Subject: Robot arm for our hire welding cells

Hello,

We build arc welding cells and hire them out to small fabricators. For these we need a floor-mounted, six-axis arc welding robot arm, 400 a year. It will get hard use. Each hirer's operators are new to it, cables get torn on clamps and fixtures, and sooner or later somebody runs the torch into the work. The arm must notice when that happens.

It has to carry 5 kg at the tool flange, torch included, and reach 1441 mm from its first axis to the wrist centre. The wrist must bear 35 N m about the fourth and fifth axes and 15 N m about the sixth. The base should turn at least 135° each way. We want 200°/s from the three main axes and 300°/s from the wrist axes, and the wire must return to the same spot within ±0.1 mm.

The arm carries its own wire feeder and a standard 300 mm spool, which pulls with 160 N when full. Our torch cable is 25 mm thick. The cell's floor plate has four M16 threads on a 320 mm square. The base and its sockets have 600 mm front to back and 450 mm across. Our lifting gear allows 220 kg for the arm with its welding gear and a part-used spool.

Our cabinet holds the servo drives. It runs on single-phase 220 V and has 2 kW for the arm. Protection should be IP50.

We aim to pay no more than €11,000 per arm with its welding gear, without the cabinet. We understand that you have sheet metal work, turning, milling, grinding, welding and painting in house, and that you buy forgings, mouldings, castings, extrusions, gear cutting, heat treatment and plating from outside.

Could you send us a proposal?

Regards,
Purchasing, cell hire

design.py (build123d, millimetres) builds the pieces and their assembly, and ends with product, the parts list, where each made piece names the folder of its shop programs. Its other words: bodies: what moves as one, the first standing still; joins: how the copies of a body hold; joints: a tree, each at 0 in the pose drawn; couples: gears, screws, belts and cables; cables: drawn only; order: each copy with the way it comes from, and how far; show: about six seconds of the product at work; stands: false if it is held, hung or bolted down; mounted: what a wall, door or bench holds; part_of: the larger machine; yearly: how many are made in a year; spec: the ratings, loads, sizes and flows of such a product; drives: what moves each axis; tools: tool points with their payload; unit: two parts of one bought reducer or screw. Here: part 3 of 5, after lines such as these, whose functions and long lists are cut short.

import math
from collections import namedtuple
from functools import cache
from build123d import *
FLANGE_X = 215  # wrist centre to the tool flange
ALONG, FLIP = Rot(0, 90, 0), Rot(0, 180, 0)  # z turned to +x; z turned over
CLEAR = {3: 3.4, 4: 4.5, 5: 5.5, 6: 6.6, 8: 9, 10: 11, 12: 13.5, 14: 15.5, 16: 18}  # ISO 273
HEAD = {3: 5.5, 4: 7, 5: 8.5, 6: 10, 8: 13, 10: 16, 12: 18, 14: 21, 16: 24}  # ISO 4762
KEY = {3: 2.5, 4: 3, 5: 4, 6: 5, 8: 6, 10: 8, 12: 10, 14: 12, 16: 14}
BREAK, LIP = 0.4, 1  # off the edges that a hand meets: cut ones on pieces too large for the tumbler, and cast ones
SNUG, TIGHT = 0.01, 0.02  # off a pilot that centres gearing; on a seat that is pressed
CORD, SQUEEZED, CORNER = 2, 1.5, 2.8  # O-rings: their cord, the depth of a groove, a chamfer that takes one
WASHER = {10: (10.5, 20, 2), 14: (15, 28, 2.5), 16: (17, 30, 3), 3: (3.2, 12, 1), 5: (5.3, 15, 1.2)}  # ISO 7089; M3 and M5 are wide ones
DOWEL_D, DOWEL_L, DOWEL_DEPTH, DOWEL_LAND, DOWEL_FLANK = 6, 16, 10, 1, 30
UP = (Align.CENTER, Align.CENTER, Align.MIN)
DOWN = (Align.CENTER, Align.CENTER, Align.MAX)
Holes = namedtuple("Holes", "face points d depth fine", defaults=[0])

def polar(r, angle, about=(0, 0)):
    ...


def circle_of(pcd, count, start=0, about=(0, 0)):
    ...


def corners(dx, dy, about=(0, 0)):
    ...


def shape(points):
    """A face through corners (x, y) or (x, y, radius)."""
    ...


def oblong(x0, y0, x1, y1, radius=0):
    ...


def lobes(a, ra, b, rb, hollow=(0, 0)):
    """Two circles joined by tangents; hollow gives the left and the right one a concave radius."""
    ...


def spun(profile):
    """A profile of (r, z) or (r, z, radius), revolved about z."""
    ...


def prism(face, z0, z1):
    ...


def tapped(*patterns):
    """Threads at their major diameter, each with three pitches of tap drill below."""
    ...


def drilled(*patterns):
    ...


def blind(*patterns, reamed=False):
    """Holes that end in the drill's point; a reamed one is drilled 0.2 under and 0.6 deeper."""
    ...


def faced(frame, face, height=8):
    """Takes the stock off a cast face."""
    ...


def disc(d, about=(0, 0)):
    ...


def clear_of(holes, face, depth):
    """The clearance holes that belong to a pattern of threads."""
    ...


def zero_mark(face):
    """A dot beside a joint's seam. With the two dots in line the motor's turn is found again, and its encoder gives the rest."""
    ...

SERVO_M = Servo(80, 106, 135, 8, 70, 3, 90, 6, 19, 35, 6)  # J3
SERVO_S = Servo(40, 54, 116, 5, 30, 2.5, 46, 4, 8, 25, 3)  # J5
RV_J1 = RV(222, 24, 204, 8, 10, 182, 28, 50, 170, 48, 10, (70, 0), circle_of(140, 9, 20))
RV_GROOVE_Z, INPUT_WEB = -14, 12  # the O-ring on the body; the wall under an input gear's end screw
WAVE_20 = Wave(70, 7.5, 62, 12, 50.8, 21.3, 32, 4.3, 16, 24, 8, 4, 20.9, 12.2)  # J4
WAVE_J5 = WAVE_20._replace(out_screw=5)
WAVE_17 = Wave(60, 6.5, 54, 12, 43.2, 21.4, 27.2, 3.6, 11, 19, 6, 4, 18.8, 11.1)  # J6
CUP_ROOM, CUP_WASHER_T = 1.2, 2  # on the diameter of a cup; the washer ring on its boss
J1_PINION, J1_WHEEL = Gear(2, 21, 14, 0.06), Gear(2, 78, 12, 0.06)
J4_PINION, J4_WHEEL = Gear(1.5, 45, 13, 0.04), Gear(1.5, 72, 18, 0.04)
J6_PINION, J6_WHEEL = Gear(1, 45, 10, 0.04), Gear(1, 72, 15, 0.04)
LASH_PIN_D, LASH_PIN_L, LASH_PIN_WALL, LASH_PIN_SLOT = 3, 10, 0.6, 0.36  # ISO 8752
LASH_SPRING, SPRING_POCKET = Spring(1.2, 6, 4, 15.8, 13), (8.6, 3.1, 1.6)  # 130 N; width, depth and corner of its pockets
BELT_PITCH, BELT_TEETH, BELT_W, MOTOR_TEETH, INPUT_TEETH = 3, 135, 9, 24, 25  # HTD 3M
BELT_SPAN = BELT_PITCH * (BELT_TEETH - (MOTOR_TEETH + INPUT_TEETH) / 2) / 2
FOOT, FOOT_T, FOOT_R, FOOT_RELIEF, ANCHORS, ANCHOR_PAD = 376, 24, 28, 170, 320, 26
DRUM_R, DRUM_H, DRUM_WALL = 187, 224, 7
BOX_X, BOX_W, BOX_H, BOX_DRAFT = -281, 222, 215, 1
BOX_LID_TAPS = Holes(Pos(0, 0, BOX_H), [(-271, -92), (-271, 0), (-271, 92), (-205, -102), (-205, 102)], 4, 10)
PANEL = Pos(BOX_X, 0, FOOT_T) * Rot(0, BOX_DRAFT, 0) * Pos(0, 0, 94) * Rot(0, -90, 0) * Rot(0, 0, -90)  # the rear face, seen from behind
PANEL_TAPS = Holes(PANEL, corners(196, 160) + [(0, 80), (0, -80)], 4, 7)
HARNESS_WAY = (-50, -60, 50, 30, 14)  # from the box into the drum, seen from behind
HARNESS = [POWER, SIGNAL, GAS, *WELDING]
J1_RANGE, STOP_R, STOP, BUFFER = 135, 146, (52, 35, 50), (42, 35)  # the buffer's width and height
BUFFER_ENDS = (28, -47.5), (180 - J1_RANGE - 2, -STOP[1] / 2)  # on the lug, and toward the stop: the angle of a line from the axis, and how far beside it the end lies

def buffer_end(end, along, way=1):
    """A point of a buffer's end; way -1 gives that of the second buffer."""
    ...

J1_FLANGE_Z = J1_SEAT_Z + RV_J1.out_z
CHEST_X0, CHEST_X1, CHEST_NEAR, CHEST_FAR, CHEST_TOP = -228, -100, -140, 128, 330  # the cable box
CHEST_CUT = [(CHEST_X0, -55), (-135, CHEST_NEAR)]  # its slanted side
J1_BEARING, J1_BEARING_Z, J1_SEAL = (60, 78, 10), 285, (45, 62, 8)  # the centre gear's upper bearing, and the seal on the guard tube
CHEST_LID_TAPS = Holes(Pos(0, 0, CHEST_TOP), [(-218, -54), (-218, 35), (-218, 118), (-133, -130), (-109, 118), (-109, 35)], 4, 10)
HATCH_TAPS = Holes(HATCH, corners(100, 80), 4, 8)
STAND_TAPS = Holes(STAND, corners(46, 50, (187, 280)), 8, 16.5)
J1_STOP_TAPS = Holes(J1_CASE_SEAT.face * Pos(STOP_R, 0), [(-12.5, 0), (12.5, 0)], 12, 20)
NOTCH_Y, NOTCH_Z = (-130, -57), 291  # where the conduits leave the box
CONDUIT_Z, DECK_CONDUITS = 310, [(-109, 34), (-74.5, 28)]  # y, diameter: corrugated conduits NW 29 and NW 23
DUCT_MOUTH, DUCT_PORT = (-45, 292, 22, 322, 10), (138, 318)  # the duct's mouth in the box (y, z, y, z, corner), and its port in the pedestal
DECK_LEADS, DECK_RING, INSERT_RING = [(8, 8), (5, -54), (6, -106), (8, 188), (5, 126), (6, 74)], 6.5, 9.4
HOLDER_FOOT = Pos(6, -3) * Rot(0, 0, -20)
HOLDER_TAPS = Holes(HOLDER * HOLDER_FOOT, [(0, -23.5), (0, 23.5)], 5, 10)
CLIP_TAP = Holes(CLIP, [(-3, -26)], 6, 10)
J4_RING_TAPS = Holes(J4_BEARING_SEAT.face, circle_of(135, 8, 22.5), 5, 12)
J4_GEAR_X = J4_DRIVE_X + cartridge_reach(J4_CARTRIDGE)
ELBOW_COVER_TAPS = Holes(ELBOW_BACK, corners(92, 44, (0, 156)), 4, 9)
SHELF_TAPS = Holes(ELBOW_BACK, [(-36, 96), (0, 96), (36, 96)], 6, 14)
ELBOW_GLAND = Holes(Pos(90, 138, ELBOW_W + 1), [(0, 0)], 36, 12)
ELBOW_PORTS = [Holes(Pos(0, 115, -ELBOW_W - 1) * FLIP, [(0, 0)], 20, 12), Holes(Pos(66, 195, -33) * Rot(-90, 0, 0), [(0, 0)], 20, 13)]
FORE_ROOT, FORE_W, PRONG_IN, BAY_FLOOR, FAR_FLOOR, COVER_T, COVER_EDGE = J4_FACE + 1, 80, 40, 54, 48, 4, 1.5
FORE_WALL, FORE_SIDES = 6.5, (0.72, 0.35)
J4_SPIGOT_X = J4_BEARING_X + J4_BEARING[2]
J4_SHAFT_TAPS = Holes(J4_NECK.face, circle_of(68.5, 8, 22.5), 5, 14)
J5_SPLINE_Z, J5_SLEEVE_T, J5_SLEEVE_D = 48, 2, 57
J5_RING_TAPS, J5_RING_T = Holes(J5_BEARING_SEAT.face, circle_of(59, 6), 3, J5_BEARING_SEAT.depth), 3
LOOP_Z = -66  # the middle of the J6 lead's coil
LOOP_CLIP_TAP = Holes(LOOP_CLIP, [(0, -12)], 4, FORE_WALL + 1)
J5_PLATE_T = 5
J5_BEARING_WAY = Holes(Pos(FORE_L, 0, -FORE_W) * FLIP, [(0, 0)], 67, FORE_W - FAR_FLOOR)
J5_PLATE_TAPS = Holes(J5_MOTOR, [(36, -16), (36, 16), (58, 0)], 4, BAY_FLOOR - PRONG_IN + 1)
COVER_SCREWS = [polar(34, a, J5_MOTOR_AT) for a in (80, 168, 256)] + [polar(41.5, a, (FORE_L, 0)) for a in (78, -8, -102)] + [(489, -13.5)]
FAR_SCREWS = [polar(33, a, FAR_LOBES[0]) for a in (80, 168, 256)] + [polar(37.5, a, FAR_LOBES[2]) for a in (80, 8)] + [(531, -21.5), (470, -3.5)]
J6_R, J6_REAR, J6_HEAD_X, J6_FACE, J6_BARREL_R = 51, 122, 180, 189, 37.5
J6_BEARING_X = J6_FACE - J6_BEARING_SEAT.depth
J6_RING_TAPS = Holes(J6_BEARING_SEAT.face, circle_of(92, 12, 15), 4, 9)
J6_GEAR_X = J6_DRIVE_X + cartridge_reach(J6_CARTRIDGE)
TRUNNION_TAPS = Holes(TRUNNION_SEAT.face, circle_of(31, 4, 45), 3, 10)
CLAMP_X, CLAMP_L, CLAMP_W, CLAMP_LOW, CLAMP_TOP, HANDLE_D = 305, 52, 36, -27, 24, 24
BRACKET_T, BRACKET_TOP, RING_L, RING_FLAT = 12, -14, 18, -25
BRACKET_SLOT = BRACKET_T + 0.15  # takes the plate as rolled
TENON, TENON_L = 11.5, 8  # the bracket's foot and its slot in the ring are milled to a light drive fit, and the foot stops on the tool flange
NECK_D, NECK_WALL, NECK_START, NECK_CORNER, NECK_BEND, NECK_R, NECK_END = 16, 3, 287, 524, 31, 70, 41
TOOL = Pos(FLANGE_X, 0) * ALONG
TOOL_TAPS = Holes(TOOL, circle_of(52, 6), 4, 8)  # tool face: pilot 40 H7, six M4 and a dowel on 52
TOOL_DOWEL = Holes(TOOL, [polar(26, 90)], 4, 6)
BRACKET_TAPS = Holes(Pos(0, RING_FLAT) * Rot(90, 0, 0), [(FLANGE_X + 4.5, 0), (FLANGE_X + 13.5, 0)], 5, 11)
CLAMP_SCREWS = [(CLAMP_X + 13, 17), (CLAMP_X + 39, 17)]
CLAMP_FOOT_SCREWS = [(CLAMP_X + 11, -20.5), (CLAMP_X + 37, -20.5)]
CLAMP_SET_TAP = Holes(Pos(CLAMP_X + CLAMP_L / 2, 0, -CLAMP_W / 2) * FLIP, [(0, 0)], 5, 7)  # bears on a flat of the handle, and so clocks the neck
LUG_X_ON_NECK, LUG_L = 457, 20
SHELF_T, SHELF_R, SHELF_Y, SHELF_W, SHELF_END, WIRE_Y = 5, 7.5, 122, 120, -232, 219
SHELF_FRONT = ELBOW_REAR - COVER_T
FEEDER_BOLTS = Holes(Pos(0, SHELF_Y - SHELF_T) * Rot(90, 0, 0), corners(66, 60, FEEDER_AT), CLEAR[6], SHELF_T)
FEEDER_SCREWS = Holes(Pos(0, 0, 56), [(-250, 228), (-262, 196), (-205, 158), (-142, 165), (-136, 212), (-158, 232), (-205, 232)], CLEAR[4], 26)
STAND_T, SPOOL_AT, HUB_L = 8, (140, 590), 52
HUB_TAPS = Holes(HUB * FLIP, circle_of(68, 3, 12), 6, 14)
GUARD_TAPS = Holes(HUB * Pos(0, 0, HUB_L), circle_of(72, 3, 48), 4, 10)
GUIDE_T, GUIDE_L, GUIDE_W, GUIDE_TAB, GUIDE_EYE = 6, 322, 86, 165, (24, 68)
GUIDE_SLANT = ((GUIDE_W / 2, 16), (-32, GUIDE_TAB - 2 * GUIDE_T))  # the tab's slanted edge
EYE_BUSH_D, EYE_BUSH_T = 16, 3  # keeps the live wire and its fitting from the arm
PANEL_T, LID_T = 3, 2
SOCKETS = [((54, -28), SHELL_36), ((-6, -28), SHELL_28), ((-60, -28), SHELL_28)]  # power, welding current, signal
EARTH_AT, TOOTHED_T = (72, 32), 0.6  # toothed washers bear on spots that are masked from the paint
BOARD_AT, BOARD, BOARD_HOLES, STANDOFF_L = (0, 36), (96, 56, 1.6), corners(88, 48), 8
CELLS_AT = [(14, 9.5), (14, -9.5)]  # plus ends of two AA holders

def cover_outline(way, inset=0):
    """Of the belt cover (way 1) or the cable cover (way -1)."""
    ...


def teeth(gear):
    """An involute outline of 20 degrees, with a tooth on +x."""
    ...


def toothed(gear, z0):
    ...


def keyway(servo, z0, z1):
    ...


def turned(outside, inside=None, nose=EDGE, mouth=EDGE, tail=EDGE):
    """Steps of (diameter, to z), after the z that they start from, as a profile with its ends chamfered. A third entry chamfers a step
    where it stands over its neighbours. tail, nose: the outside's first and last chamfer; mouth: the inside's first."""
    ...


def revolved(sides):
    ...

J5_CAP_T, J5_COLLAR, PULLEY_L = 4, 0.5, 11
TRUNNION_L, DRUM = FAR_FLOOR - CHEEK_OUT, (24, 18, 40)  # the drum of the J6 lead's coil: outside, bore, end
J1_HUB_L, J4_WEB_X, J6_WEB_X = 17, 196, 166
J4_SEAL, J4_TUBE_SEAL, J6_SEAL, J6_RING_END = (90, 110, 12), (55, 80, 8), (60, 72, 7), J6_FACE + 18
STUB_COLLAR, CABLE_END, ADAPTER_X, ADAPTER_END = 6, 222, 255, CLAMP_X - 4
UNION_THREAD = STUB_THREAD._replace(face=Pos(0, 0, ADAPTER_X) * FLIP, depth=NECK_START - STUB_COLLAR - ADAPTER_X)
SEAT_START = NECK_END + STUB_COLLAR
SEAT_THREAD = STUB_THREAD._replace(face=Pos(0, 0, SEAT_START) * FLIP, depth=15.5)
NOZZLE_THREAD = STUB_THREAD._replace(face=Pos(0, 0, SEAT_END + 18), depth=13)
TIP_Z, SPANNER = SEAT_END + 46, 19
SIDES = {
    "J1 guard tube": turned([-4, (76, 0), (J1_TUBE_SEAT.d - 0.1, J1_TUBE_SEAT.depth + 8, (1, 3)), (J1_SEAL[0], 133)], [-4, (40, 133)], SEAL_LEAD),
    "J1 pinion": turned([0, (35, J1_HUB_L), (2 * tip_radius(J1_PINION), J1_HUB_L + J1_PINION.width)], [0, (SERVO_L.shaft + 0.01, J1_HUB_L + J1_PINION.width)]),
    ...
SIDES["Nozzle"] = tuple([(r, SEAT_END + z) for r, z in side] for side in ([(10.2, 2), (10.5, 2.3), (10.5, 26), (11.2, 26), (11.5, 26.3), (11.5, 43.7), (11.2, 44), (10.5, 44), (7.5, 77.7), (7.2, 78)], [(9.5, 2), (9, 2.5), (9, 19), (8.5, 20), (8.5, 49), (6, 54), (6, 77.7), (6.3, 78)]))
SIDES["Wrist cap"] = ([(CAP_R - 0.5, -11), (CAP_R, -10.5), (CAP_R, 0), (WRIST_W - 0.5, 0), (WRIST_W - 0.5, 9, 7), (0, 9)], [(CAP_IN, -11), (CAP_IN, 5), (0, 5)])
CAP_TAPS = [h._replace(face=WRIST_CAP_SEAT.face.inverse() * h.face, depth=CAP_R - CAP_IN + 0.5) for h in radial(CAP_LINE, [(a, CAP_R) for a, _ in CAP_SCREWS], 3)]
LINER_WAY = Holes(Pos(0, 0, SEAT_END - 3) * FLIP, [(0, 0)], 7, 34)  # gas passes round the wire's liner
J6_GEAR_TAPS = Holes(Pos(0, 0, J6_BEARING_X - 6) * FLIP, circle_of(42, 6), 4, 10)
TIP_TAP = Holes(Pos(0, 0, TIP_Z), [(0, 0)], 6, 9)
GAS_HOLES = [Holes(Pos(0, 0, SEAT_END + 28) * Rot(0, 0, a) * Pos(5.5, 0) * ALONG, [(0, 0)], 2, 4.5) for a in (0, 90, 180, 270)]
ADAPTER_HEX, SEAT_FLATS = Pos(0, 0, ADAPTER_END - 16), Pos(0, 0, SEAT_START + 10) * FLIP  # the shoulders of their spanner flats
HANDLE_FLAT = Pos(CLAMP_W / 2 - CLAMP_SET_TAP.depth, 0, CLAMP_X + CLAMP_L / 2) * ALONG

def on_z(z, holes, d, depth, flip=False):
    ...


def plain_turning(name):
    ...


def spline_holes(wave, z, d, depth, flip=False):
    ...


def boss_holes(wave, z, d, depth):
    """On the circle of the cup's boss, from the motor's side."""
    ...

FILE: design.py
def make_lash_pin():
    with BuildPart() as pin:
        Cylinder(LASH_PIN_D / 2, LASH_PIN_L, align=DOWN)
        chamfer(pin.edges().filter_by(GeomType.CIRCLE), LASH_PIN_WALL, LASH_PIN_WALL / 2)
        remove(disc(LASH_PIN_D - 2 * LASH_PIN_WALL) + oblong(-LASH_PIN_SLOT / 2, -LASH_PIN_D, LASH_PIN_SLOT / 2, 0), -LASH_PIN_L, 0)
    return pin.part


def make_lash_spring():
    return plate(disc(LASH_SPRING.outer) - disc(LASH_SPRING.outer - 2 * LASH_SPRING.wire), LASH_SPRING.fitted)


def cup_washer_flat(wave):
    return disc(wave.boss) - disc(10)


def cup_washer_holes(wave):
    return boss_holes(wave, 0, CLEAR[wave.out_screw], CUP_WASHER_T)


def cup_washer(wave):
    with BuildPart() as washer:
        add(plate(cup_washer_flat(wave), CUP_WASHER_T))
        drilled(cup_washer_holes(wave))
    return washer.part


def make_j4_cup_washer():
    return cup_washer(WAVE_20)


def make_j5_cup_washer():
    return cup_washer(WAVE_J5)


def make_j6_cup_washer():
    return cup_washer(WAVE_17)


J5_SLEEVE_HOLES, J5_CAP_HOLES = spline_holes(WAVE_J5, J5_SPLINE_Z, CLEAR[3], J5_SLEEVE_T), spline_holes(WAVE_J5, J5_CAP_T, CLEAR[3], J5_CAP_T)


def make_j5_sleeve():
    with BuildPart() as sleeve:
        revolved(SIDES["J5 sleeve"])
        drilled(J5_SLEEVE_HOLES)
    return sleeve.part


def make_j5_input_cap():
    with BuildPart() as cap:
        revolved(SIDES["J5 input cap"])
        drilled(J5_CAP_HOLES)
    return cap.part


def make_j5_input_shaft():
    return plain_turning("J5 input shaft")


def make_j5_pilot_bush():
    return plain_turning("J5 pilot bush")


def j5_bearing_ring_flat():
    return disc(J5_BEARING_WAY.d - 1) - disc(48.5)


J5_RING_HOLES = on_z(J5_RING_T, J5_RING_TAPS, CLEAR[3], J5_RING_T)


def make_j5_bearing_ring():
    with BuildPart() as ring:
        add(plate(j5_bearing_ring_flat(), J5_RING_T))
        drilled(J5_RING_HOLES)
    return ring.part


J4_GEAR_HOLES = on_z(J4_WEB_X, J4_SHAFT_TAPS, CLEAR[5], J4_SPIGOT_X - 5.5 - J4_WEB_X, True)
J6_GEAR_HOLES = on_z(J6_WEB_X, J6_GEAR_TAPS, CLEAR[4], J6_BEARING_X - 7 - J6_WEB_X, True)
J4_RING_HOLES = [on_z(16, J4_RING_TAPS, CLEAR[5], 16), on_z(16, J4_RING_TAPS, 10, 6)]
J6_RING_HOLES = on_z(J6_RING_END, J6_RING_TAPS, CLEAR[4], J6_RING_END - J6_FACE)
J6_RING_MARK, FLANGE_MARK = zero_mark(Pos(0, 39.5, J6_RING_END)), zero_mark(Pos(0, 32, FLANGE_X - 3.5) * Rot(-90, 0, 0))
TRUNNION_HOLES = on_z(TRUNNION_L, TRUNNION_TAPS, CLEAR[3], TRUNNION_L)
DRUM_SLOT = (Pos(0, 0, 20), (0, 0), (0, DRUM[0]), 6)  # the coil's inner end passes it: floor, from, to, width
FLANGE_TAPS, FLANGE_DOWEL = on_z(FLANGE_X, TOOL_TAPS, 4, 8), on_z(FLANGE_X, TOOL_DOWEL, 4, 6)
TORCH_RING_HOLES = [on_z(RING_L, TOOL_TAPS, CLEAR[4], RING_L), on_z(RING_L, TOOL_TAPS, 8, 5), on_z(0, TOOL_DOWEL, 4.1, 5, True)]
TORCH_RING_TAPS = BRACKET_TAPS._replace(face=TOOL.inverse() * BRACKET_TAPS.face)


def make_j4_gear():
    with BuildPart() as wheel:
        revolved(SIDES["J4 gear"])
        toothed(J4_WHEEL, J4_GEAR_X)
        drilled(J4_GEAR_HOLES)
    return wheel.part


def make_j6_gear():
    with BuildPart() as wheel:
        revolved(SIDES["J6 gear"])
        toothed(J6_WHEEL, J6_GEAR_X)
        drilled(J6_GEAR_HOLES)
    return wheel.part


def make_j4_bearing_ring():
    with BuildPart() as ring:
        revolved(SIDES["J4 bearing ring"])
        drilled(*J4_RING_HOLES)
    return ring.part


def make_j4_seal_sleeve():
    """The hard, ground track of the J4 seal. It is clamped between the bearing and the forearm, and set with sealant."""
    return plain_turning("J4 seal sleeve")


def make_j4_guard_tube():
    return plain_turning("J4 guard tube")


def make_j5_trunnion():
    with BuildPart() as stub:
        revolved(SIDES["J5 trunnion"])
        drilled(TRUNNION_HOLES)
        floor, start, end, width = DRUM_SLOT
        faced(floor, lobes(start, width / 2, end, width / 2), DRUM[2])
    return stub.part


def make_j6_bearing_ring():
    with BuildPart() as ring:
        revolved(SIDES["J6 bearing ring"])
        drilled(J6_RING_HOLES)
        blind(J6_RING_MARK)
    return ring.part


def make_tool_flange():
    with BuildPart() as flange:
        revolved(SIDES["Tool flange"])
        tapped(FLANGE_TAPS, J6_GEAR_TAPS)
        blind(FLANGE_DOWEL, reamed=True)
        blind(FLANGE_MARK)
    return flange.part


def make_j6_guard_tube():
    return plain_turning("J6 guard tube")


def make_wrist_cap():
    with BuildPart() as cap:
        revolved(SIDES["Wrist cap"])
        drilled(*CAP_TAPS)  # tapped M3
    return cap.part


# ================================================================ torch
def make_torch_ring():
    with BuildPart() as ring:
        revolved(SIDES["Torch ring"])
        faced(TORCH_RING_TAPS.face, oblong(FLANGE_X - 5, -TENON / 2, FLANGE_X + RING_L + 5, TENON / 2))  # keys the bracket
        drilled(*TORCH_RING_HOLES[:2])
        blind(TORCH_RING_HOLES[2])
        drilled(TORCH_RING_TAPS)  # tapped through
    return ring.part


SLEEVE_SLOT = (Pos(0, 11.5) * Rot(-90, 0, 0), (0, -34), (0, -72), 5)  # the union's lead lies in it: floor, from, to, width


def make_torch_sleeve():
    floor, start, end, width = SLEEVE_SLOT
    with BuildPart() as sleeve:
        revolved(SIDES["Torch sleeve"])
        faced(floor, lobes(start, width / 2, end, width / 2), 10)
    return sleeve.part


def make_neck_stub():
    return plain_turning("Neck stub")


def make_torch_adapter():
    with BuildPart() as union:
        revolved(SIDES["Torch adapter"])
        drilled(UNION_THREAD)  # tapped M14 x 1
        faced(ADAPTER_HEX, disc(30) - hexagon(SPANNER), 20)
    return union.part


def make_torch_handle():
    with BuildPart() as handle:
        revolved(SIDES["Torch handle"])
        faced(HANDLE_FLAT, oblong(-5, -10, 5, 10))
    return handle.part


def make_nozzle_seat():
    with BuildPart() as seat:
        revolved(SIDES["Nozzle seat"])
        drilled(SEAT_THREAD, TIP_TAP, *GAS_HOLES)  # tapped M14 x 1 and M6
        blind(LINER_WAY)
        for way in (1, -1):
            faced(SEAT_FLATS, oblong(way * SPANNER / 2, -10, way * 15, 10), 12)
    return seat.part


def make_nozzle_insulator():
    with BuildPart() as sleeve:
        revolved(SIDES["Nozzle insulator"])
        drilled(NOZZLE_THREAD)  # tapped M14 x 1
    return sleeve.part


def make_nozzle():
    return plain_turning("Nozzle")


def neck_tube(start, end, outside, bore):
    with BuildPart() as tube:
        with BuildLine() as centre:
            FilletPolyline((start, 0), (NECK_CORNER, 0), polar(end, -NECK_BEND, (NECK_CORNER, 0)), radius=NECK_R)
        with BuildSketch(Plane.YZ.offset(start)):
            Circle(outside / 2)
            Circle(bore / 2, mode=Mode.SUBTRACT)
        sweep(path=centre.wire())
    return tube.part


def make_torch_neck():
    return neck_tube(NECK_START, NECK_END, NECK_D, NECK_D - 2 * NECK_WALL)


def make_neck_sleeve():
    """Insulates the neck from the lug to the tip's seat."""
    return neck_tube(LUG_X_ON_NECK + LUG_L, SEAT_START - 0.2, NECK_D + 1.5, NECK_D)


BRACKET_LOW = -62
BRACKET_OUTLINE = [(FLANGE_X, RING_FLAT), (FLANGE_X, BRACKET_LOW), (343, BRACKET_LOW - 2), (354, -53), (354, BRACKET_TOP), (308, BRACKET_TOP), (308, -47, 7), (FLANGE_X + RING_L, -47, 7), (FLANGE_X + RING_L, RING_FLAT)]
BRACKET_HOLES = [Holes(Pos(0, 0, BRACKET_T / 2), CLAMP_FOOT_SCREWS, CLEAR[4], BRACKET_T), clear_of(BRACKET_TAPS, Pos(0, BRACKET_LOW + 6) * Rot(90, 0, 0), RING_FLAT - BRACKET_LOW - 6)]
HEAD_SLOT = ((FLANGE_X - 10, 0), BRACKET_TAPS.points[1], HEAD[5] + 1)  # hides the heads of its two screws: from, to, width
TENON_ROOT = Pos(0, RING_FLAT - TENON_L) * Rot(-90, 0, 0)


def make_torch_bracket():
    with BuildPart() as bracket:
        add(prism(shape(BRACKET_OUTLINE), -BRACKET_T / 2, BRACKET_T / 2))
        for way in (1, -1):
            faced(TENON_ROOT, oblong(FLANGE_X - 1, way * TENON / 2, FLANGE_X + RING_L + 1, way * BRACKET_T), TENON_L + 1)
        drilled(*BRACKET_HOLES)
        start, end, width = HEAD_SLOT
        faced(BRACKET_HOLES[1].face, lobes(start, width / 2, end, width / 2))
    return bracket.part


CLAMP_SLIT, CLAMP_EDGE, CLAMP_FOOT_W = 3, 2, 26
CLAMP_HOLES = [Holes(Pos(0, 0, CLAMP_W / 2), CLAMP_SCREWS, CLEAR[5], CLAMP_W / 2), Holes(Pos(0, 0, CLAMP_FOOT_W / 2), CLAMP_FOOT_SCREWS, CLEAR[4], CLAMP_FOOT_W / 2)]
CLAMP_TAPS = [Holes(Pos(0, 0, -h.depth) * FLIP, [(-x, y) for x, y in h.points], d, h.depth) for h, d in zip(CLAMP_HOLES, (5, 4))]


def make_torch_clamp():
    with BuildPart() as clamp:
        add(ALONG * prism(oblong(-CLAMP_W / 2, CLAMP_LOW, CLAMP_W / 2, CLAMP_TOP, CLAMP_EDGE) - disc(HANDLE_D), CLAMP_X, CLAMP_X + CLAMP_L))
        add(ALONG * prism(oblong(-CLAMP_SLIT / 2, 0, CLAMP_SLIT / 2, 30), CLAMP_X, CLAMP_X + CLAMP_L), mode=Mode.SUBTRACT)
        add(ALONG * prism(oblong(-BRACKET_SLOT / 2, -40, BRACKET_SLOT / 2, BRACKET_TOP), CLAMP_X, CLAMP_X + CLAMP_L), mode=Mode.SUBTRACT)
        for way in (1, -1):  # the foot is the narrower part
            add(ALONG * prism(oblong(way * CLAMP_FOOT_W / 2, -40, way * CLAMP_W, BRACKET_TOP), CLAMP_X, CLAMP_X + CLAMP_L), mode=Mode.SUBTRACT)
        drilled(*CLAMP_HOLES, *CLAMP_TAPS, CLAMP_SET_TAP)  # the far cheeks are tapped through
    return clamp.part


# ================================================================ plates and covers
def pierced(outline, *holes):
    """A flat with round holes, each (diameter, places)."""
    return outline - [disc(d, p) for d, points in holes for p in points]


def slot(at, d, travel):
    return lobes((at[0] - travel / 2, at[1]), d / 2, (at[0] + travel / 2, at[1]), d / 2)


def plate(flat, thickness):
    with BuildPart() as sheet:
        extrude(flat, amount=thickness, dir=(0, 0, 1))
    return sheet.part


SOCKET_SCREWS = {d: [p for at, shell in SOCKETS if shell.screw == d for p in corners(shell.holes, shell.holes, at)] for d in (3, 4)}
STANDOFFS = [(BOARD_AT[0] + x, BOARD_AT[1] + y) for x, y in BOARD_HOLES]
CLAMP_SCREW = (CHEST_X1 - 7, -90)
COVER_PORTS, COVER_PORT_D = [(26, 166), (-26, 166)], 24  # welding cables; gas hose and feeder lead
STAND_HOLES = [(CLEAR[8], STAND_TAPS.points), (CLEAR[6], [(SPOOL_AT[0] - x, SPOOL_AT[1] + y) for x, y in HUB_TAPS.points[::2]])]
J5_PLATE_HOLES = Holes(Pos(0, 0, J5_PLATE_T), circle_of(SERVO_S.pcd, 4, 45), SERVO_S.screw, J5_PLATE_T)


def box_lid_flat():
    return pierced(oblong(BOX_X + 1, -BOX_W / 2 + 2, -150, BOX_W / 2 - 2, 5) - disc(2 * DRUM_R + 6), (CLEAR[4], BOX_LID_TAPS.points))


def connector_panel_flat():
    return pierced(oblong(-106, -88, 106, 88, 5), (CLEAR[4], PANEL_TAPS.points), (CLEAR[5], [EARTH_AT]), *[(shell.d + 1, [at]) for at, shell in SOCKETS])


def turret_lid_flat():
    outline = shape([(*CHEST_CUT[0], 4), (*CHEST_CUT[1], 4), (CHEST_X1 + 2, CHEST_NEAR, 4), (CHEST_X1 + 2, CHEST_FAR - 1, 4), (CHEST_X0, CHEST_FAR - 1, 4)])
    return pierced(outline, (CLEAR[4], CHEST_LID_TAPS.points + [CLAMP_SCREW]))


def turret_hatch_flat():
    return pierced(oblong(-58, -49, 58, 49, 4), (CLEAR[4], HATCH_TAPS.points))


def elbow_cover_flat():
    return pierced(oblong(-53, 87, 53, 188, 6), (CLEAR[4], ELBOW_COVER_TAPS.points), (CLEAR[6], SHELF_TAPS.points), (COVER_PORT_D, COVER_PORTS))


def j5_motor_plate_flat():
    """Its slots let the motor slide to tighten the belt."""
    outline = disc(54) + shape([(0, -22.2), (44, -22.2, 4), (68, -5, 5), (68, 5, 5), (44, 22.2, 4), (0, 22.2)])
    return pierced(outline, (SERVO_S.pilot + 0.3, [(0, 0)])) - [slot(p, CLEAR[4], 3) for p in J5_PLATE_TAPS.points]


def spool_stand_flat():
    outline = shape([(150, 240, 4), (222, 240, 4), (222, 335), (173, 608, 3), (93, 609, 3), (134, 336), (150, 332)])
    return pierced(outline, *STAND_HOLES)


def spool_guard_flat():
    return pierced(disc(256), (56, [(0, 0)]), (CLEAR[4], GUARD_TAPS.points))


def make_box_lid():
    return plate(box_lid_flat(), LID_T)


PANEL_THREADS = [Holes(Pos(0, 0, PANEL_T), SOCKET_SCREWS[3] + STANDOFFS, 3, PANEL_T), Holes(Pos(0, 0, PANEL_T), SOCKET_SCREWS[4], 4, PANEL_T)]


def make_connector_panel():
    with BuildPart() as panel:
        add(plate(connector_panel_flat(), PANEL_T))
        drilled(*PANEL_THREADS)
    return panel.part


def make_turret_lid():
    return plate(turret_lid_flat(), LID_T)


def make_turret_hatch():
    return plate(turret_hatch_flat(), LID_T)


J1_STOP_HOLES = [on_z(STOP[2], J1_STOP_TAPS, CLEAR[12], STOP[2]), on_z(STOP[2], J1_STOP_TAPS, 20, 12)]


def make_j1_stop():
    with BuildPart() as stop:
        Box(*STOP, align=UP)
        drilled(*J1_STOP_HOLES)
    return stop.part


def make_elbow_cover():
    return plate(elbow_cover_flat(), COVER_T)


def make_j5_motor_plate():
    with BuildPart() as sheet:
        add(plate(j5_motor_plate_flat(), J5_PLATE_T))
        drilled(J5_PLATE_HOLES)  # tapped M4
    return sheet.part


def make_spool_stand():
    with BuildPart() as stand:
        add(plate(spool_stand_flat(), STAND_T))
        chamfer([edge for face in stand.faces().filter_by(Plane.XY) for edge in face.outer_wire().edges()], BREAK)
    return stand.part


def make_spool_guard():
    return plate(spool_guard_flat(), LID_T)


def forearm_cover_flat(way):
    return pierced(cover_outline(way), (CLEAR[4], COVER_SCREWS if way > 0 else FAR_SCREWS))


def forearm_cover(way):
    with BuildPart() as cover:
        extrude(forearm_cover_flat(way), amount=COVER_T, dir=(0, 0, way))
        fillet(cover.faces().sort_by(Axis.Z)[-(way > 0)].outer_wire().edges(), COVER_EDGE)
    return cover.part


def make_belt_cover():
    return forearm_cover(1)


def make_cable_cover():
    return forearm_cover(-1)


CONDUIT_CLAMP = (NOTCH_Y[1] - NOTCH_Y[0] - 0.4, CHEST_TOP - NOTCH_Z, 14)
CONDUIT_CLAMP_AT = Pos(CLAMP_SCREW[0], sum(NOTCH_Y) / 2, (CHEST_TOP + NOTCH_Z) / 2) * Location(Plane.YZ)
CONDUIT_CLAMP_HOLES = [(d, (y - sum(NOTCH_Y) / 2, CONDUIT_Z - (CHEST_TOP + NOTCH_Z) / 2)) for y, d in DECK_CONDUITS]
CONDUIT_CLAMP_TAP = Holes(Pos(CLAMP_SCREW[1] - sum(NOTCH_Y) / 2, CONDUIT_CLAMP[1] / 2) * Rot(-90, 0, 0), [(0, 0)], 4, 10)


def make_conduit_clamp():
    """The conduits are threaded through it before their ends are made off; ribs that bite their corrugations are left out"""
    with BuildPart() as block:
        Box(*CONDUIT_CLAMP)
        for d, at in CONDUIT_CLAMP_HOLES:
            add(prism(disc(d, at), -10, 10), mode=Mode.SUBTRACT)
        tapped(CONDUIT_CLAMP_TAP)
    return block.part


def flange(frame, length, outline, thickness, radius):
    """A flange bent up by 90 degrees round an inner radius. frame: the bend starts on its x axis, the sheet
    lies on z = 0 at y < 0; outline: the flange beyond the bend, with y counted from the bend's end."""
    outer = radius + thickness
    quarter = (disc(2 * outer) - disc(2 * radius)) & oblong(0, -2 * outer, 2 * outer, 0)
    add(frame * Pos(length[0], 0, outer) * Location(Plane.YZ) * prism(quarter.face(), 0, length[1] - length[0]))
    add(frame * Pos(0, outer, outer) * Rot(90, 0, 0) * prism(outline.face(), 0, thickness))


# The shelf lies on its back: x runs along the forearm, the flanges rise toward +z.
SHELF = Pos(0, SHELF_Y) * Rot(90, 0, 0)
SHELF_TURN = SHELF_T + SHELF_R
SHELF_HALF, SHELF_BEND_X, SHELF_SIDE_END = SHELF_W / 2 - SHELF_TURN, SHELF_FRONT - SHELF_TURN, SHELF_FRONT - 18
GUSSET = [(SHELF_END, 0), (SHELF_SIDE_END, 0), (SHELF_SIDE_END, 37), (-76, 55), (-93, 86, 2), (SHELF_END, 3)]


def shelf_parts():
    """The flat middle, and each flange's frame, length and outline."""
    middle = oblong(SHELF_END, -SHELF_HALF, SHELF_BEND_X, SHELF_HALF)
    front = pierced(shape([(-SHELF_HALF, 0), (SHELF_HALF, 0), (SHELF_HALF, 22.5, 4), (-SHELF_HALF, 22.5, 4)]), (CLEAR[6], [(x, SHELF_Y - SHELF_TURN - y) for x, y in SHELF_TAPS.points]))
    return pierced(middle, (CLEAR[6], FEEDER_BOLTS.points)), [
        (Pos(0, SHELF_HALF), (SHELF_END, SHELF_SIDE_END), shape(GUSSET)),
        (Pos(0, -SHELF_HALF) * Rot(0, 0, 180), (-SHELF_SIDE_END, -SHELF_END), shape([(-p[0], *p[1:]) for p in GUSSET])),
        (Pos(SHELF_BEND_X, 0) * Rot(0, 0, -90), (-SHELF_HALF, SHELF_HALF), front),
    ]


def guide_parts():
    end = GUIDE_L - 2 * GUIDE_T
    tab = shape([(-GUIDE_W / 2, 0), (GUIDE_W / 2, 0), GUIDE_SLANT[0], (*GUIDE_SLANT[1], 4), (-GUIDE_W / 2, GUIDE_TAB - 2 * GUIDE_T, 4)])
    return oblong(0, -GUIDE_W / 2, end, GUIDE_W / 2), [(Pos(end, 0) * Rot(0, 0, -90), (-GUIDE_W / 2, GUIDE_W / 2), pierced(tab, (EYE_BUSH_D + 0.4, [(-GUIDE_EYE[0], GUIDE_EYE[1] - 2 * GUIDE_T)])))]


def folded(parts, thickness, radius):
    with BuildPart() as sheet:
        extrude(parts[0], amount=thickness, dir=(0, 0, 1))
        for frame, length, outline in parts[1]:
            flange(frame, length, outline, thickness, radius)
    return sheet.part


def make_feeder_shelf():
    return folded(shelf_parts(), SHELF_T, SHELF_R)


def guide_edges(arm):
    """The cut edges along both sides of the arm and its tab; its square end is welded."""
    broad = [face for face in arm.faces() if face.bounding_box().size.Y > GUIDE_W - 1 and face.center().X > 0]
    return [edge for face in broad for edge in face.outer_wire().edges() if edge.bounding_box().size.Y < GUIDE_W - 1]


def make_guide_arm():
    with BuildPart() as arm:
        add(folded(guide_parts(), GUIDE_T, GUIDE_T))
        chamfer(guide_edges(arm), BREAK)
    return arm.part


def make_battery_board():
    pegs = [(x - dx, y + dy) for x, y in CELLS_AT for dx, dy in ((2.75, -6), (49.25, 6))]
    return plate(pierced(oblong(-BOARD[0] / 2, -BOARD[1] / 2, BOARD[0] / 2, BOARD[1] / 2), (3.2, BOARD_HOLES), (2.65, pegs)), BOARD[2])


# ================================================================ bought units
def hexagon(flats):
    return shape(circle_of(flats / math.cos(math.radians(30)), 6))


def stack(*steps):
    """Round steps of (diameter, from z, to z)."""
    for d, z0, z1 in steps:
        add(prism(disc(d), z0, z1))


def remove(face, z0, z1):
    add(prism(face, z0, z1), mode=Mode.SUBTRACT)


def key_on(servo, z0, z1):
    add(prism(oblong(0, -servo.key / 2, servo.shaft / 2 + 0.4 * servo.key, servo.key / 2), z0, z1))


def servo_section(servo):
    """The body is relieved at its corners for the flange screws."""
    half, notch = servo.side / 2, servo.pcd / 2 * math.cos(math.radians(45)) - HEAD[servo.screw] / 2 - 1
    return oblong(-half, -half, half, half) - [Rot(0, 0, turn) * oblong(notch, notch, 2 * half, 2 * half, HEAD[servo.screw] / 2) for turn in range(0, 360, 90)]


def large(servo):
    return servo.side >= SERVO_M.side


def servo_plug(servo, z):
    """Where a lead meets the motor: on its side."""
    return Pos(0, servo.side / 2, z) * Rot(-90, 0, 0)


@cache
def make_servo_stator(servo):
    half, end = servo.side / 2, -0.58 * servo.length
    with BuildPart() as stator:
        add(prism((oblong(-half, -half, half, half) & disc(servo.corner)).face(), -servo.flange, 0))
        add(prism(servo_section(servo).face(), end, -servo.flange))
        stack((servo.pilot - 0.02, 0, servo.spigot - 0.2))
        drilled(Holes(Location(), circle_of(servo.pcd, 4, 45), CLEAR[servo.screw], servo.flange))
        remove(disc(servo.side / 2 + 1), end, -servo.flange - 6)
        remove(disc(servo.shaft + 0.1), end, servo.spigot)
        if large(servo):
            add(servo_plug(servo, 0.8 * end) * spun([(0, -1), (13, -1), (13, 3), (10, 3), (10, 14, 1), (0, 14)]))
    return stator.part

@cache
def make_servo_brake(servo):
    front, end = -0.58 * servo.length, -0.82 * servo.length
    with BuildPart() as brake:
        add(prism(servo_section(servo).face(), end, front))
        remove(disc(servo.shaft + 0.1), end, front)
        remove(disc(0.6 * servo.side), front - 6, front)
        if large(servo):
            add(servo_plug(servo, (front + end) / 2) * spun([(0, -1), (9, -1), (9, 3), (7, 3), (7, 14, 1), (0, 14)]))
    return brake.part


@cache
def make_servo_encoder(servo):
    front, half = -0.82 * servo.length, servo.side / 2 - 1
    with BuildPart() as encoder:
        add(prism((servo_section(servo) & disc(1.04 * servo.side) & oblong(-half, -half, half, half)).face(), -servo.length, front))
        remove(disc(0.6 * servo.side), 4 - servo.length, front)
        plug = servo_plug(servo, -0.91 * servo.length)
        if large(servo):
            add(plug * spun([(0, -3), (9, -3), (9, 3), (7, 3), (7, 14, 1), (0, 14)]))
        else:  # one flat, keyed plug for power, brake and encoder
            add(plug * prism(shape([(-6, -8, 1), (6, -8, 1), (6, 5), (3, 8), (-6, 8, 1)]), -3, 6.5))
    return encoder.part


def shaft_tap(servo):
    return Holes(Pos(0, 0, servo.reach), [(0, 0)], *((6, 14) if large(servo) else (3, 9)))


@cache
def make_servo_rotor(servo):
    with BuildPart() as rotor:
        stack((servo.shaft, -0.9 * servo.length, servo.reach), (servo.side / 2, 1 - 0.58 * servo.length, -servo.flange - 7))
        stack((0.6 * servo.side - 2, -0.58 * servo.length - 5, -0.58 * servo.length - 1), (0.5 * servo.side, -0.9 * servo.length, 1 - 0.9 * servo.length))  # brake disc, code disc
        key_on(servo, 0.42 * servo.reach, servo.reach - 1)
        drilled(shaft_tap(servo))
    return rotor.part


def make_rv_case(rv):
    with BuildPart() as case:
        stack((rv.body - 0.02, -rv.depth, rv.out_z - 7), (rv.od, 0, rv.flange))
        remove(disc(rv.out_d + 0.6), -rv.depth, rv.out_z)
        remove(disc(rv.out_d + 8.6), -6.3, 6.3)  # race of the main bearings
        remove(disc(rv.od) - disc(rv.body - 2 * SQUEEZED), RV_GROOVE_Z - 0.7 * CORD, RV_GROOVE_Z + 0.7 * CORD)
        drilled(Holes(Pos(0, 0, rv.flange), circle_of(rv.pcd, rv.count, 180 / rv.count), CLEAR[rv.screw], rv.flange))
        drilled(Holes(FLIP, [(-rv.pcd / 2, 0)], DOWEL_D + 0.02, 8))
    return case.part


def rv_taps(rv):
    return Holes(Pos(0, 0, rv.out_z), rv.bolts, rv.bolt, 1.9 * rv.bolt)


def make_rv_carrier(rv):
    with BuildPart() as carrier:
        stack((rv.out_d - 0.02, 1 - rv.depth, rv.out_z), (rv.out_d + 8, -6, 6))
        remove(disc(rv.bore), -rv.depth, rv.out_z)
        if rv is RV_J1:  # the centre gear comes loose with the reducer, and stands in it
            remove(disc(60.6), -rv.depth, -7.7)
        drilled(rv_taps(rv), Holes(Pos(0, 0, rv.out_z), [rv.dowel], DOWEL_D + 0.02, 8))
    return carrier.part


def make_rv_input(rv, servo, length):
    with BuildPart() as gear:
        stack((rv.bore - 1, servo.spigot + 3, length), (servo.shaft + 13, servo.spigot + 3, servo.reach + 4))
        remove(disc(servo.shaft + 0.02), 0, servo.reach)
        keyway(servo, 0, servo.reach)
        remove(disc(CLEAR[6]), 0, length)
        remove(disc(11), servo.reach + INPUT_WEB, length)
    return gear.part


J1_WHEEL_Z = 270


def make_j1_centre_gear():
    with BuildPart() as gear:
        stack((J1_BEARING[0] + 0.02, J1_FLANGE_Z + 8, J1_BEARING_Z + J1_BEARING[2]), (65, J1_WHEEL_Z, J1_BEARING_Z))
        add(prism(teeth(J1_WHEEL), J1_WHEEL_Z, J1_WHEEL_Z + J1_WHEEL.width))
        remove(disc(RV_J1.bore), J1_FLANGE_Z, 300)
    return gear.part


def make_wave_case(wave):
    """The circular spline. Its fine teeth, and the cup's, are drawn as smooth faces"""
    with BuildPart() as spline:
        revolved(turned([-wave.width, (wave.od - 0.02, 0)], [-wave.width, (wave.cup + 0.1, 0)]))
        drilled(spline_holes(wave, 0, 3.5, wave.width))
    return spline.part


def make_wave_output(wave):
    """The flexspline: a thin cup with a boss."""
    r, boss, floor = wave.cup / 2 - 0.2, wave.boss / 2, wave.depth - 0.3
    with BuildPart() as cup:
        add(spun([
            (wave.bore / 2, wave.depth), (boss, wave.depth), (boss, floor), (r - 0.3, floor, 2), (r - 0.3, 0.6), (r, 0), (r, -wave.width), (r - 0.9, -wave.width),
            (r - 0.9, floor - 0.6, 1.4), (boss, floor - 0.6), (boss, wave.depth - wave.boss_t), (wave.bore / 2, wave.depth - wave.boss_t)]))
        drilled(boss_holes(wave, wave.depth - wave.boss_t, CLEAR[wave.out_screw], wave.boss_t))
    return cup.part


def make_wave_generator(wave, servo):
    """Pressed on its shaft. The ellipse and the balls of its thin bearing are left out"""
    with BuildPart() as plug:
        stack((wave.hub, -wave.hub_l, 0), (wave.cup - 2.5, 0.3 - wave.width, 0))
        remove(disc(servo.shaft - 0.03), -wave.hub_l, 0)
        keyway(servo, -wave.hub_l, 0)
    return plug.part


def pulley_radius(count):
    return count * BELT_PITCH / 2 / math.pi - 0.38


def make_pulley(count, keyed):
    """Pressed on its shaft."""
    with BuildPart() as pulley:
        stack((2 * pulley_radius(count), 0.75, PULLEY_L - 0.75))
        drilled(Holes(Pos(0, 0, PULLEY_L), circle_of(2 * pulley_radius(count) - 0.6, count), 1.9, PULLEY_L))
        stack((26, 0, 0.75), (26, PULLEY_L - 0.75, PULLEY_L))
        remove(disc(SERVO_S.shaft - 0.03), 0, PULLEY_L)
        if keyed:
            keyway(SERVO_S, 0, PULLEY_L)
    return pulley.part


def make_belt():
    near, far = pulley_radius(MOTOR_TEETH), pulley_radius(INPUT_TEETH)
    with BuildPart() as belt:
        add(prism(lobes((0, 0), near + 1.2, (BELT_SPAN, 0), far + 1.2), -BELT_W / 2, BELT_W / 2))
        remove(lobes((0, 0), near, (BELT_SPAN, 0), far), -BELT_W, BELT_W)
        with Locations(*[(x, way * (near + (far - near) * x / BELT_SPAN - 0.4)) for way in (-1, 1) for x in range(9, int(BELT_SPAN) - 7, BELT_PITCH)]):
            Box(1.6, 1.4, BELT_W)
    return belt.part


def raceway(bearing):
    """The radius of a bearing's rolling elements, and the scale of its race."""
    d, od, _ = bearing
    return (d + od) / 4, min(1, (od - d) / 15)


def make_outer_ring(bearing):
    (_, od, width), (mid, k) = bearing, raceway(bearing)
    land = mid + 1.5 * k
    with BuildPart() as ring:
        add(spun([(land, 0), (od / 2, 0, 0.3), (od / 2, width, 0.3), (land, width), (land, 0.75 * width), (mid - 0.5 * k, width / 2), (land, 0.25 * width)]))
    return ring.part


def make_inner_ring(bearing):
    (d, _, width), (mid, k) = bearing, raceway(bearing)
    land, cage = mid - 1.5 * k, mid + 1.5 * k - 0.1
    with BuildPart() as ring:
        add(spun([(d / 2, 0, 0.3), (land, 0), (land, 0.1 * width), (cage, 0.15 * width), (cage, 0.25 * width), (mid - 0.5 * k - 0.1, width / 2), (cage, 0.75 * width), (cage, 0.85 * width), (land, 0.9 * width), (land, width), (d / 2, width, 0.3)]))
    return ring.part


def make_seal(d, od, width):
    r, big = d / 2, od / 2
    with BuildPart() as seal:
        add(spun([(r + 0.6, width), (big, width), (big, 0), (big - 1.5, 0), (big - 1.5, width - 2), (r + 2.5, width - 2), (r + 2.5, 1), (r + 1, 1), (r, 2), (r, 2.6)]))
    return seal.part


@cache
def make_o_ring(bore, cord=CORD):
    with BuildPart() as ring:
        Torus((bore + cord) / 2, cord / 2)
    return ring.part


@cache
def make_screw(kind, d, length):
    r, head = d / 2, HEAD.get(d, 0) / 2
    shank = [(0, -length), (0.8 * r, -length), (r, 0.2 * r - length)]
    top, profile = {
        "ISO4762": (d, [(r, 0), (head, 0), (head, 0.9 * d), (head - 0.1 * d, d), (0, d)]),
        "ISO7380": (0.55 * d, [(r, 0), (0.95 * d, 0), (0.95 * d, 0.12 * d), (0.75 * d, 0.4 * d), (0.42 * d, 0.55 * d), (0, 0.55 * d)]),
        "ISO10642": (0, [(r, -0.62 * d), (1.12 * d, 0), (0, 0)]),
        "ISO4026": (0, [(r, 0), (0, 0)]),
        "DIN908": (3, [(r, 0), (r + 2 + (d > 10) / 2, 0), (r + 2 + (d > 10) / 2, 3), (0, 3)]),
    }[kind]
    with BuildPart() as screw:
        add(spun(shank + profile))
        remove(hexagon(KEY[d] if kind == "ISO4762" else 0.55 * d), top - 0.45 * d, top)
    return screw.part


def make_anchor_bolt():
    """M16 x 55, drawn only to the floor line"""
    return make_screw("ISO4762", 16, ANCHOR_PAD + 3)


@cache
def make_washer(size):
    bore, od, thickness = WASHER[size]
    return plate(disc(od) - disc(bore), thickness)


@cache
def make_dowel():
    """Its shank is a press fit; its head bears on two lands that face along y, and is relieved along x."""
    land = math.sqrt(DOWEL_D**2 - DOWEL_LAND**2) / 2
    waist = DOWEL_LAND / 2 + land * math.tan(math.radians(DOWEL_FLANK))
    tip = waist / math.tan(math.radians(DOWEL_FLANK))
    with BuildPart() as pin:
        stack((DOWEL_D + SNUG, 0, DOWEL_DEPTH), (DOWEL_D, DOWEL_DEPTH, DOWEL_L))
        ends = pin.edges().filter_by(GeomType.CIRCLE).group_by(Axis.Z)
        chamfer(ends[0] + ends[-1], 0.1 * DOWEL_D)
        remove(disc(2 * DOWEL_D) - shape([(waist, 0), (0, tip), (-waist, 0), (0, -tip)]), DOWEL_DEPTH, DOWEL_L)
        remove(disc(2 * DOWEL_D) - disc(DOWEL_D - 0.6), DOWEL_DEPTH, DOWEL_DEPTH + 0.8)  # undercut between shank and head
    return pin.part


@cache
def make_buffer():
    back, front = BUFFER_ENDS
    near, far = STOP_R - 3 - BUFFER[0] / 2, STOP_R - 3 + BUFFER[0] / 2
    return plate(shape([buffer_end(back, near), buffer_end(back, far), buffer_end(front, far), buffer_end(front, near)]), BUFFER[1])


@cache
def make_socket(shell):
    with BuildPart() as socket:
        add(prism(shape([(*p, 4) for p in circle_of(shell.flange * math.sqrt(2), 4, 45)]), 0, 3))
        stack((shell.d, -18, 20))
        remove(disc(shell.d - 5), 6, 20)
        add(prism(oblong(-1.5, shell.d / 2 - 4.5, 1.5, shell.d / 2 - 1), 6, 20))  # key
        drilled(Holes(Pos(0, 0, 3), corners(shell.holes, shell.holes), CLEAR[shell.screw], 3))
    return socket.part


@cache
def make_toothed_washer():
    return plate(disc(10) - disc(5.3) - [disc(1.4, p) for p in circle_of(9.6, 10)], TOOTHED_T)


@cache
def make_earth_ring():
    with BuildPart() as ring:
        add(prism((disc(9.5) + oblong(0, -1.7, 7.1, 1.7)).face() - disc(5.3), 0, 0.8))
        add(Pos(0, 0, 2) * ALONG * prism(disc(4) - disc(2.4), 6.5, 11.3))
    return ring.part


@cache
def make_earth_sleeve():
    with BuildPart() as sleeve:
        add(Pos(0, 0, 2) * ALONG * prism(disc(4.9) - disc(4.06), 7.3, 17.8))
    return sleeve.part


def make_harness_clamp():
    x0, y0, x1, y1, radius = HARNESS_WAY
    with BuildPart() as clamp:
        add(PANEL * prism(oblong(x0 - 1.5, y0 - 1.5, x1 + 1.5, y1 + 1.5, radius + 1.5), -107, -92))
        for trunk in HARNESS:
            add(Pos(0, *trunk.base) * ALONG * prism(disc(trunk.d), -200, -160), mode=Mode.SUBTRACT)
    return clamp.part


DUCT_CLAMP_X = (-114, -100)


def make_duct_clamp():
    """Holds the harness in the turret, so that it twists in the J1 tube only."""
    y0, z0, y1, z1, radius = DUCT_MOUTH
    with BuildPart() as clamp:
        add(Plane.YZ * prism(pierced(oblong(y0 - 1, z0 - 1, y1 + 1, z1 + 1, radius + 1), *[(t.d, [t.turret]) for t in HARNESS]), *DUCT_CLAMP_X))
    return clamp.part


def make_gas_fitting():
    with BuildPart() as fitting:
        add(prism(hexagon(22), 0, 8))
        stack((14, -10, 0), (14, 8, 19))
        remove(disc(6), -10, 19)
    return fitting.part


@cache
def make_standoff():
    with BuildPart() as post:
        add(prism(hexagon(5.5), 0, STANDOFF_L))
        stack((3, -3, 0))
        remove(disc(3), 2, STANDOFF_L)
    return post.part


HOLDER_AXIS, CONDUIT_BORE = Pos(0, 0, 25) * Rot(0, 69, 0), 29


def make_conduit_holder():
    with BuildPart() as holder:
        add(HOLDER_FOOT * prism(oblong(-7, -29, 7, 29, 5), 0, 4))
        add(prism(oblong(0, -8, 7, 8), 4, 9))
        add(HOLDER_AXIS * prism(hexagon(39), -10, -1))
        add(HOLDER_AXIS * spun([(0, -20), (16.5, -20), (17, -10), (19, -1), (19, 6), (0, 6)]))
        add(HOLDER_AXIS * prism(disc(CONDUIT_BORE), -30, 10), mode=Mode.SUBTRACT)
        add(HOLDER_AXIS * prism(disc(34.4), -1, 10), mode=Mode.SUBTRACT)
        drilled(clear_of(HOLDER_TAPS, HOLDER_FOOT * Pos(0, 0, 4), 4))
    return holder.part


CLIP_AXIS = Pos(0, 0, 25) * Rot(0, 112, 0)


def make_conduit_clip():
    with BuildPart() as clip:
        add(prism(oblong(-10, -33, 4, 6, 4), 0, 4))
        add(prism(oblong(-8, -6, 0, 6), 4, 10))
        add(CLIP_AXIS * prism(disc(40), -5, 5))
        add(CLIP_AXIS * prism(disc(34), -10, 10), mode=Mode.SUBTRACT)
        drilled(clear_of(CLIP_TAP, Pos(0, 0, 4), 4))
    return clip.part


ELBOW_BEND = 30  # of its middle line: the leads inside keep three diameters
ELBOW_OUTLET = Pos(-ELBOW_BEND, 0, ELBOW_BEND) * Rot(0, -90, 0)


def make_conduit_elbow():
    def bend(d):
        return Solid.revolve(disc(d), 90, Axis((-ELBOW_BEND, 0, 0), (0, -1, 0)))

    with BuildPart() as fitting:
        add(prism(hexagon(46), 0, 7))
        stack((ELBOW_GLAND.d, -8, 0))
        add(bend(35))
        add(ELBOW_OUTLET * prism(disc(39), -2, 10))
        add(bend(CONDUIT_BORE), mode=Mode.SUBTRACT)
        add(spun([(0, 0), (CONDUIT_BORE / 2, 0), (CONDUIT_BORE / 2, -5), (16, -8), (0, -8)]), mode=Mode.SUBTRACT)
        add(ELBOW_OUTLET * prism(disc(34.4), 0, 10), mode=Mode.SUBTRACT)
    return fitting.part


@cache
def make_grommet(wall):
    r = COVER_PORT_D / 2
    with BuildPart() as grommet:
        add(spun([(r - 2.5, -wall - 3), (r - 0.5, -wall - 3), (r + 0.9, -wall), (r, -wall), (r, 0), (r + 2, 0), (r + 2, 2, 1), (r - 2.5, 2)]))
    return grommet.part


@cache
def make_lead_clamp():
    return plate(disc(ELBOW_PORTS[1].d + 0.8) - slot((0, 0), 6.6, 6.4), 7)


def make_conduit_insert():
    return plate(disc(32.4) - disc(DECK_CONDUITS[1][1]), 8)


def make_lead_insert():
    return plate(pierced(disc(31.2), *[(d, [polar(INSERT_RING, angle)]) for d, angle in DECK_LEADS]), 8)


def make_cable_bush():
    """Holds the J6 lead in the trunnion, so that it turns with the wrist."""
    return plate(disc(DRUM[1] + 0.4) - disc(6), 8)


def make_loop_clip():
    """Holds the outer end of the J6 lead's coil."""
    height = -LOOP_Z - PRONG_IN - FORE_WALL
    with BuildPart() as clip:
        add(prism(oblong(-6, -18, 6, 6, 2), 0, 4))
        add(prism(oblong(-6, -6, 6, 6, 2), 4, height + 7))
        add(Pos(0, 0, height) * ALONG * prism(disc(6), -7, 7), mode=Mode.SUBTRACT)
        drilled(clear_of(LOOP_CLIP_TAP, Pos(0, 0, 4), 4))
    return clip.part


J4_LEADS = [(3.5, 19), (-3.5, 19)]  # where the leads of J5 and J6 lie in the J4 tube: across, up


@cache
def make_lead_guide():
    """Holds the leads still at each end of the J4 tube, clear of the torch cable."""
    return plate(pierced(disc(50.06), (29, [(0, -4)]), (6, J4_LEADS)), 8)


def make_tube_bush():
    with BuildPart() as bush:
        add(spun([(13, 12), (14.2, 12), (14.2, 0), (16, 0), (16, -2), (13, -2, 1.5)]))
    return bush.part


FOOT_TAPS, FOOT_TOP = Holes(Pos(0, SHELF_Y) * Rot(90, 0, 0), FEEDER_BOLTS.points, 6, 13), SHELF_Y + 17
FOOT_SCREWS = Holes(Pos(0, 0, -2) * FLIP, [(156, FOOT_TOP + 11), (190, FOOT_TOP + 11)], CLEAR[6], 10)
FEEDER_TAPS = [Holes(Pos(0, 0, 30), FEEDER_SCREWS.points, 4, 12), Holes(Pos(0, 0, 8) * FLIP, FOOT_SCREWS.points, 6, 13)]
WIRE_LINE = Pos(0, WIRE_Y) * ALONG
ROLLERS = corners(56, 31, (-200, WIRE_Y))
KNOBS = [Pos(-123, 245) * Rot(-90, 0, 0), Pos(-274, 245) * Rot(-90, 0, 0)]
FEEDER_TAPS += [Holes(k, [(0, 0)], 8, 12) for k in KNOBS] + [Holes(WIRE_LINE * at, [(0, 0)], 10, 12) for at in (Pos(0, 0, -112), Pos(0, 0, -286) * FLIP)]
KNOB_TAP = Holes(Pos(0, 0, 20) * FLIP, [(0, 0)], 8, 16)


def make_feeder_foot():
    """Keeps the welding voltage of the frame from the robot."""
    with BuildPart() as foot:
        add(prism(oblong(-222, SHELF_Y, -124, FOOT_TOP), -42, 42))
        add(prism(oblong(-206, FOOT_TOP, -140, FOOT_TOP + 20), -2, 8))
        drilled(FOOT_TAPS, FOOT_SCREWS)
    return foot.part


def make_feeder_frame():
    """Its rolls, levers and valve are drawn as one body"""
    with BuildPart() as frame:
        add(prism(shape([(-222, FOOT_TOP), (-124, FOOT_TOP), (-102, 177, 6), (-112, 198, 6), (-112, 245, 4), (-286, 245, 6), (-290, 200, 20), (-256, 164, 20)]), 8, 30))
        add(prism(shape([(-131, FOOT_TOP + 1), (-125, FOOT_TOP + 1), (-103.5, 177, 5), (-113, 198, 6), (-113, 240), (-118, 240), (-118, 197, 6), (-109, 177, 3)]), 30, 36))  # rib round the gear case
        for x0, x1 in ((-134, -112), (-286, -264)):  # posts of the wire guides
            add(prism(oblong(x0, 200, x1, 245, 3), -14, 10))
        for roller in ROLLERS:
            add(prism(disc(30, roller), -6, 8))
        add(WIRE_LINE * prism(disc(3), -300, -100), mode=Mode.SUBTRACT)
        drilled(*FEEDER_TAPS)
    return frame.part


def make_feeder_motor():
    with BuildPart() as motor:
        extrude(Pos(0, 0, 30) * shape([(-274, 241, 22), (-280, 150, 40), (-198, 148, 20), (-176, 156, 20), (-126, 150, 20), (-126, 239, 22)]), amount=26, dir=(0, 0, 1))
        fillet(motor.faces().sort_by(Axis.Z)[-1].edges(), 2)
        drilled(FEEDER_SCREWS)
    return motor.part


def make_feeder_guard():
    with BuildPart() as guard:
        add(prism(shape([(-286, 176), (-286, 262), (-292, 298, 6), (-318, 290, 10), (-320, 230, 80), (-304, 180, 12)]), -14, 8))
        add(WIRE_LINE * prism(disc(10.2), -330, -280), mode=Mode.SUBTRACT)
        add(WIRE_LINE * prism(disc(15.2), -330, -312), mode=Mode.SUBTRACT)
    return guard.part


@cache
def make_feeder_knob():
    with BuildPart() as knob:
        add(spun([(0, 20), (11, 20), (11, 58, 1.5), (0, 58)]))
        drilled(KNOB_TAP)
    return knob.part


@cache
def make_feeder_stem():
    with BuildPart() as stem:
        stack((8, -10, 33), (18, 0, 7), (14, 7, 20))
    return stem.part


def make_feeder_inlet():
    with BuildPart() as inlet:
        stack((10, -312, -276), (15, -336, -312), (22, -356, -336))
        remove(disc(3), -360, -270)
    return inlet.part


def make_feeder_outlet():
    with BuildPart() as outlet:
        add(prism(hexagon(24), -112, -100))
        stack((10, -122, -112), (18, -100, -86), (18.05, -62, -50))
        add(prism(oblong(-13, -13, 13, 14, 2), -86, -62))
        remove(disc(3), -130, -40)
    return outlet.part


def make_cable_boot():
    with BuildPart() as boot:
        stack((34, -62, -30))
        remove(disc(18), -62, -40)
        remove(disc(26), -40, -30)
    return boot.part


def make_hub_spindle():
    with BuildPart() as spindle:
        stack((84, 0, HUB_L), (20, HUB_L, HUB_L + 116), (30, HUB_L + 116, HUB_L + 122))
        drilled(HUB_TAPS._replace(face=FLIP), GUARD_TAPS._replace(face=Pos(0, 0, HUB_L)))
    return spindle.part


def make_hub_drum():
    with BuildPart() as drum:
        stack((50, HUB_L + 0.1, HUB_L + 115.9), (55, HUB_L + 0.1, HUB_L + 7))
        remove(disc(20.1), 0, 200)
    return drum.part


def make_hub_nut():
    return plate(disc(66) - disc(50) - [disc(8, p) for p in circle_of(69, 12)], 8)


def make_spool():
    """ISO 544 spool S 300: 300 across, 100 wide, bore 51.5."""
    with BuildPart() as spool:
        add(spun([(25.75, 0), (150, 0, 1), (150, 4, 1), (105, 4), (105, 96), (150, 96, 1), (150, 100, 1), (25.75, 100)]))
        for z0, z1 in ((0, 46), (54, 100)):
            remove(disc(202) - disc(62), z0, z1)
    return spool.part


def make_wire_coil():
    with BuildPart() as coil:
        add(spun([(105, 4), (116, 4), (116, 96), (105, 96)]))
    return coil.part


def make_wire_fitting():
    with BuildPart() as fitting:
        add(prism(hexagon(17), 0, 6))
        stack((12, -26, 0), (13, 6, 12), (19, 12, 28))
        remove(disc(4), -26, 28)
    return fitting.part


def make_eye_bush():
    with BuildPart() as bush:
        stack((EYE_BUSH_D, 0.2 - GUIDE_T, 0), (24, 0, EYE_BUSH_T))
        remove(disc(12.2), -GUIDE_T, EYE_BUSH_T)
    return bush.part


def make_nut(d, flats, height):
    return plate(hexagon(flats) - disc(d), height)


def make_contact_tip():
    with BuildPart() as tip:
        add(spun([(0.7, -7), (3, -7), (3, 0), (4, 0), (4, 18), (2.5, 28), (0.7, 28)]))
    return tip.part


def make_union_housing():
    """Stays with the torch cable while J6 turns the torch."""
    with BuildPart() as housing:
        stack((24, CABLE_END, ADAPTER_X - 7.5))
        remove(disc(6.5), CABLE_END, ADAPTER_X)
        remove(disc(16.1), CABLE_END + 6, ADAPTER_X)
        remove(disc(19.1), CABLE_END + 12, CABLE_END + 18)
    return housing.part
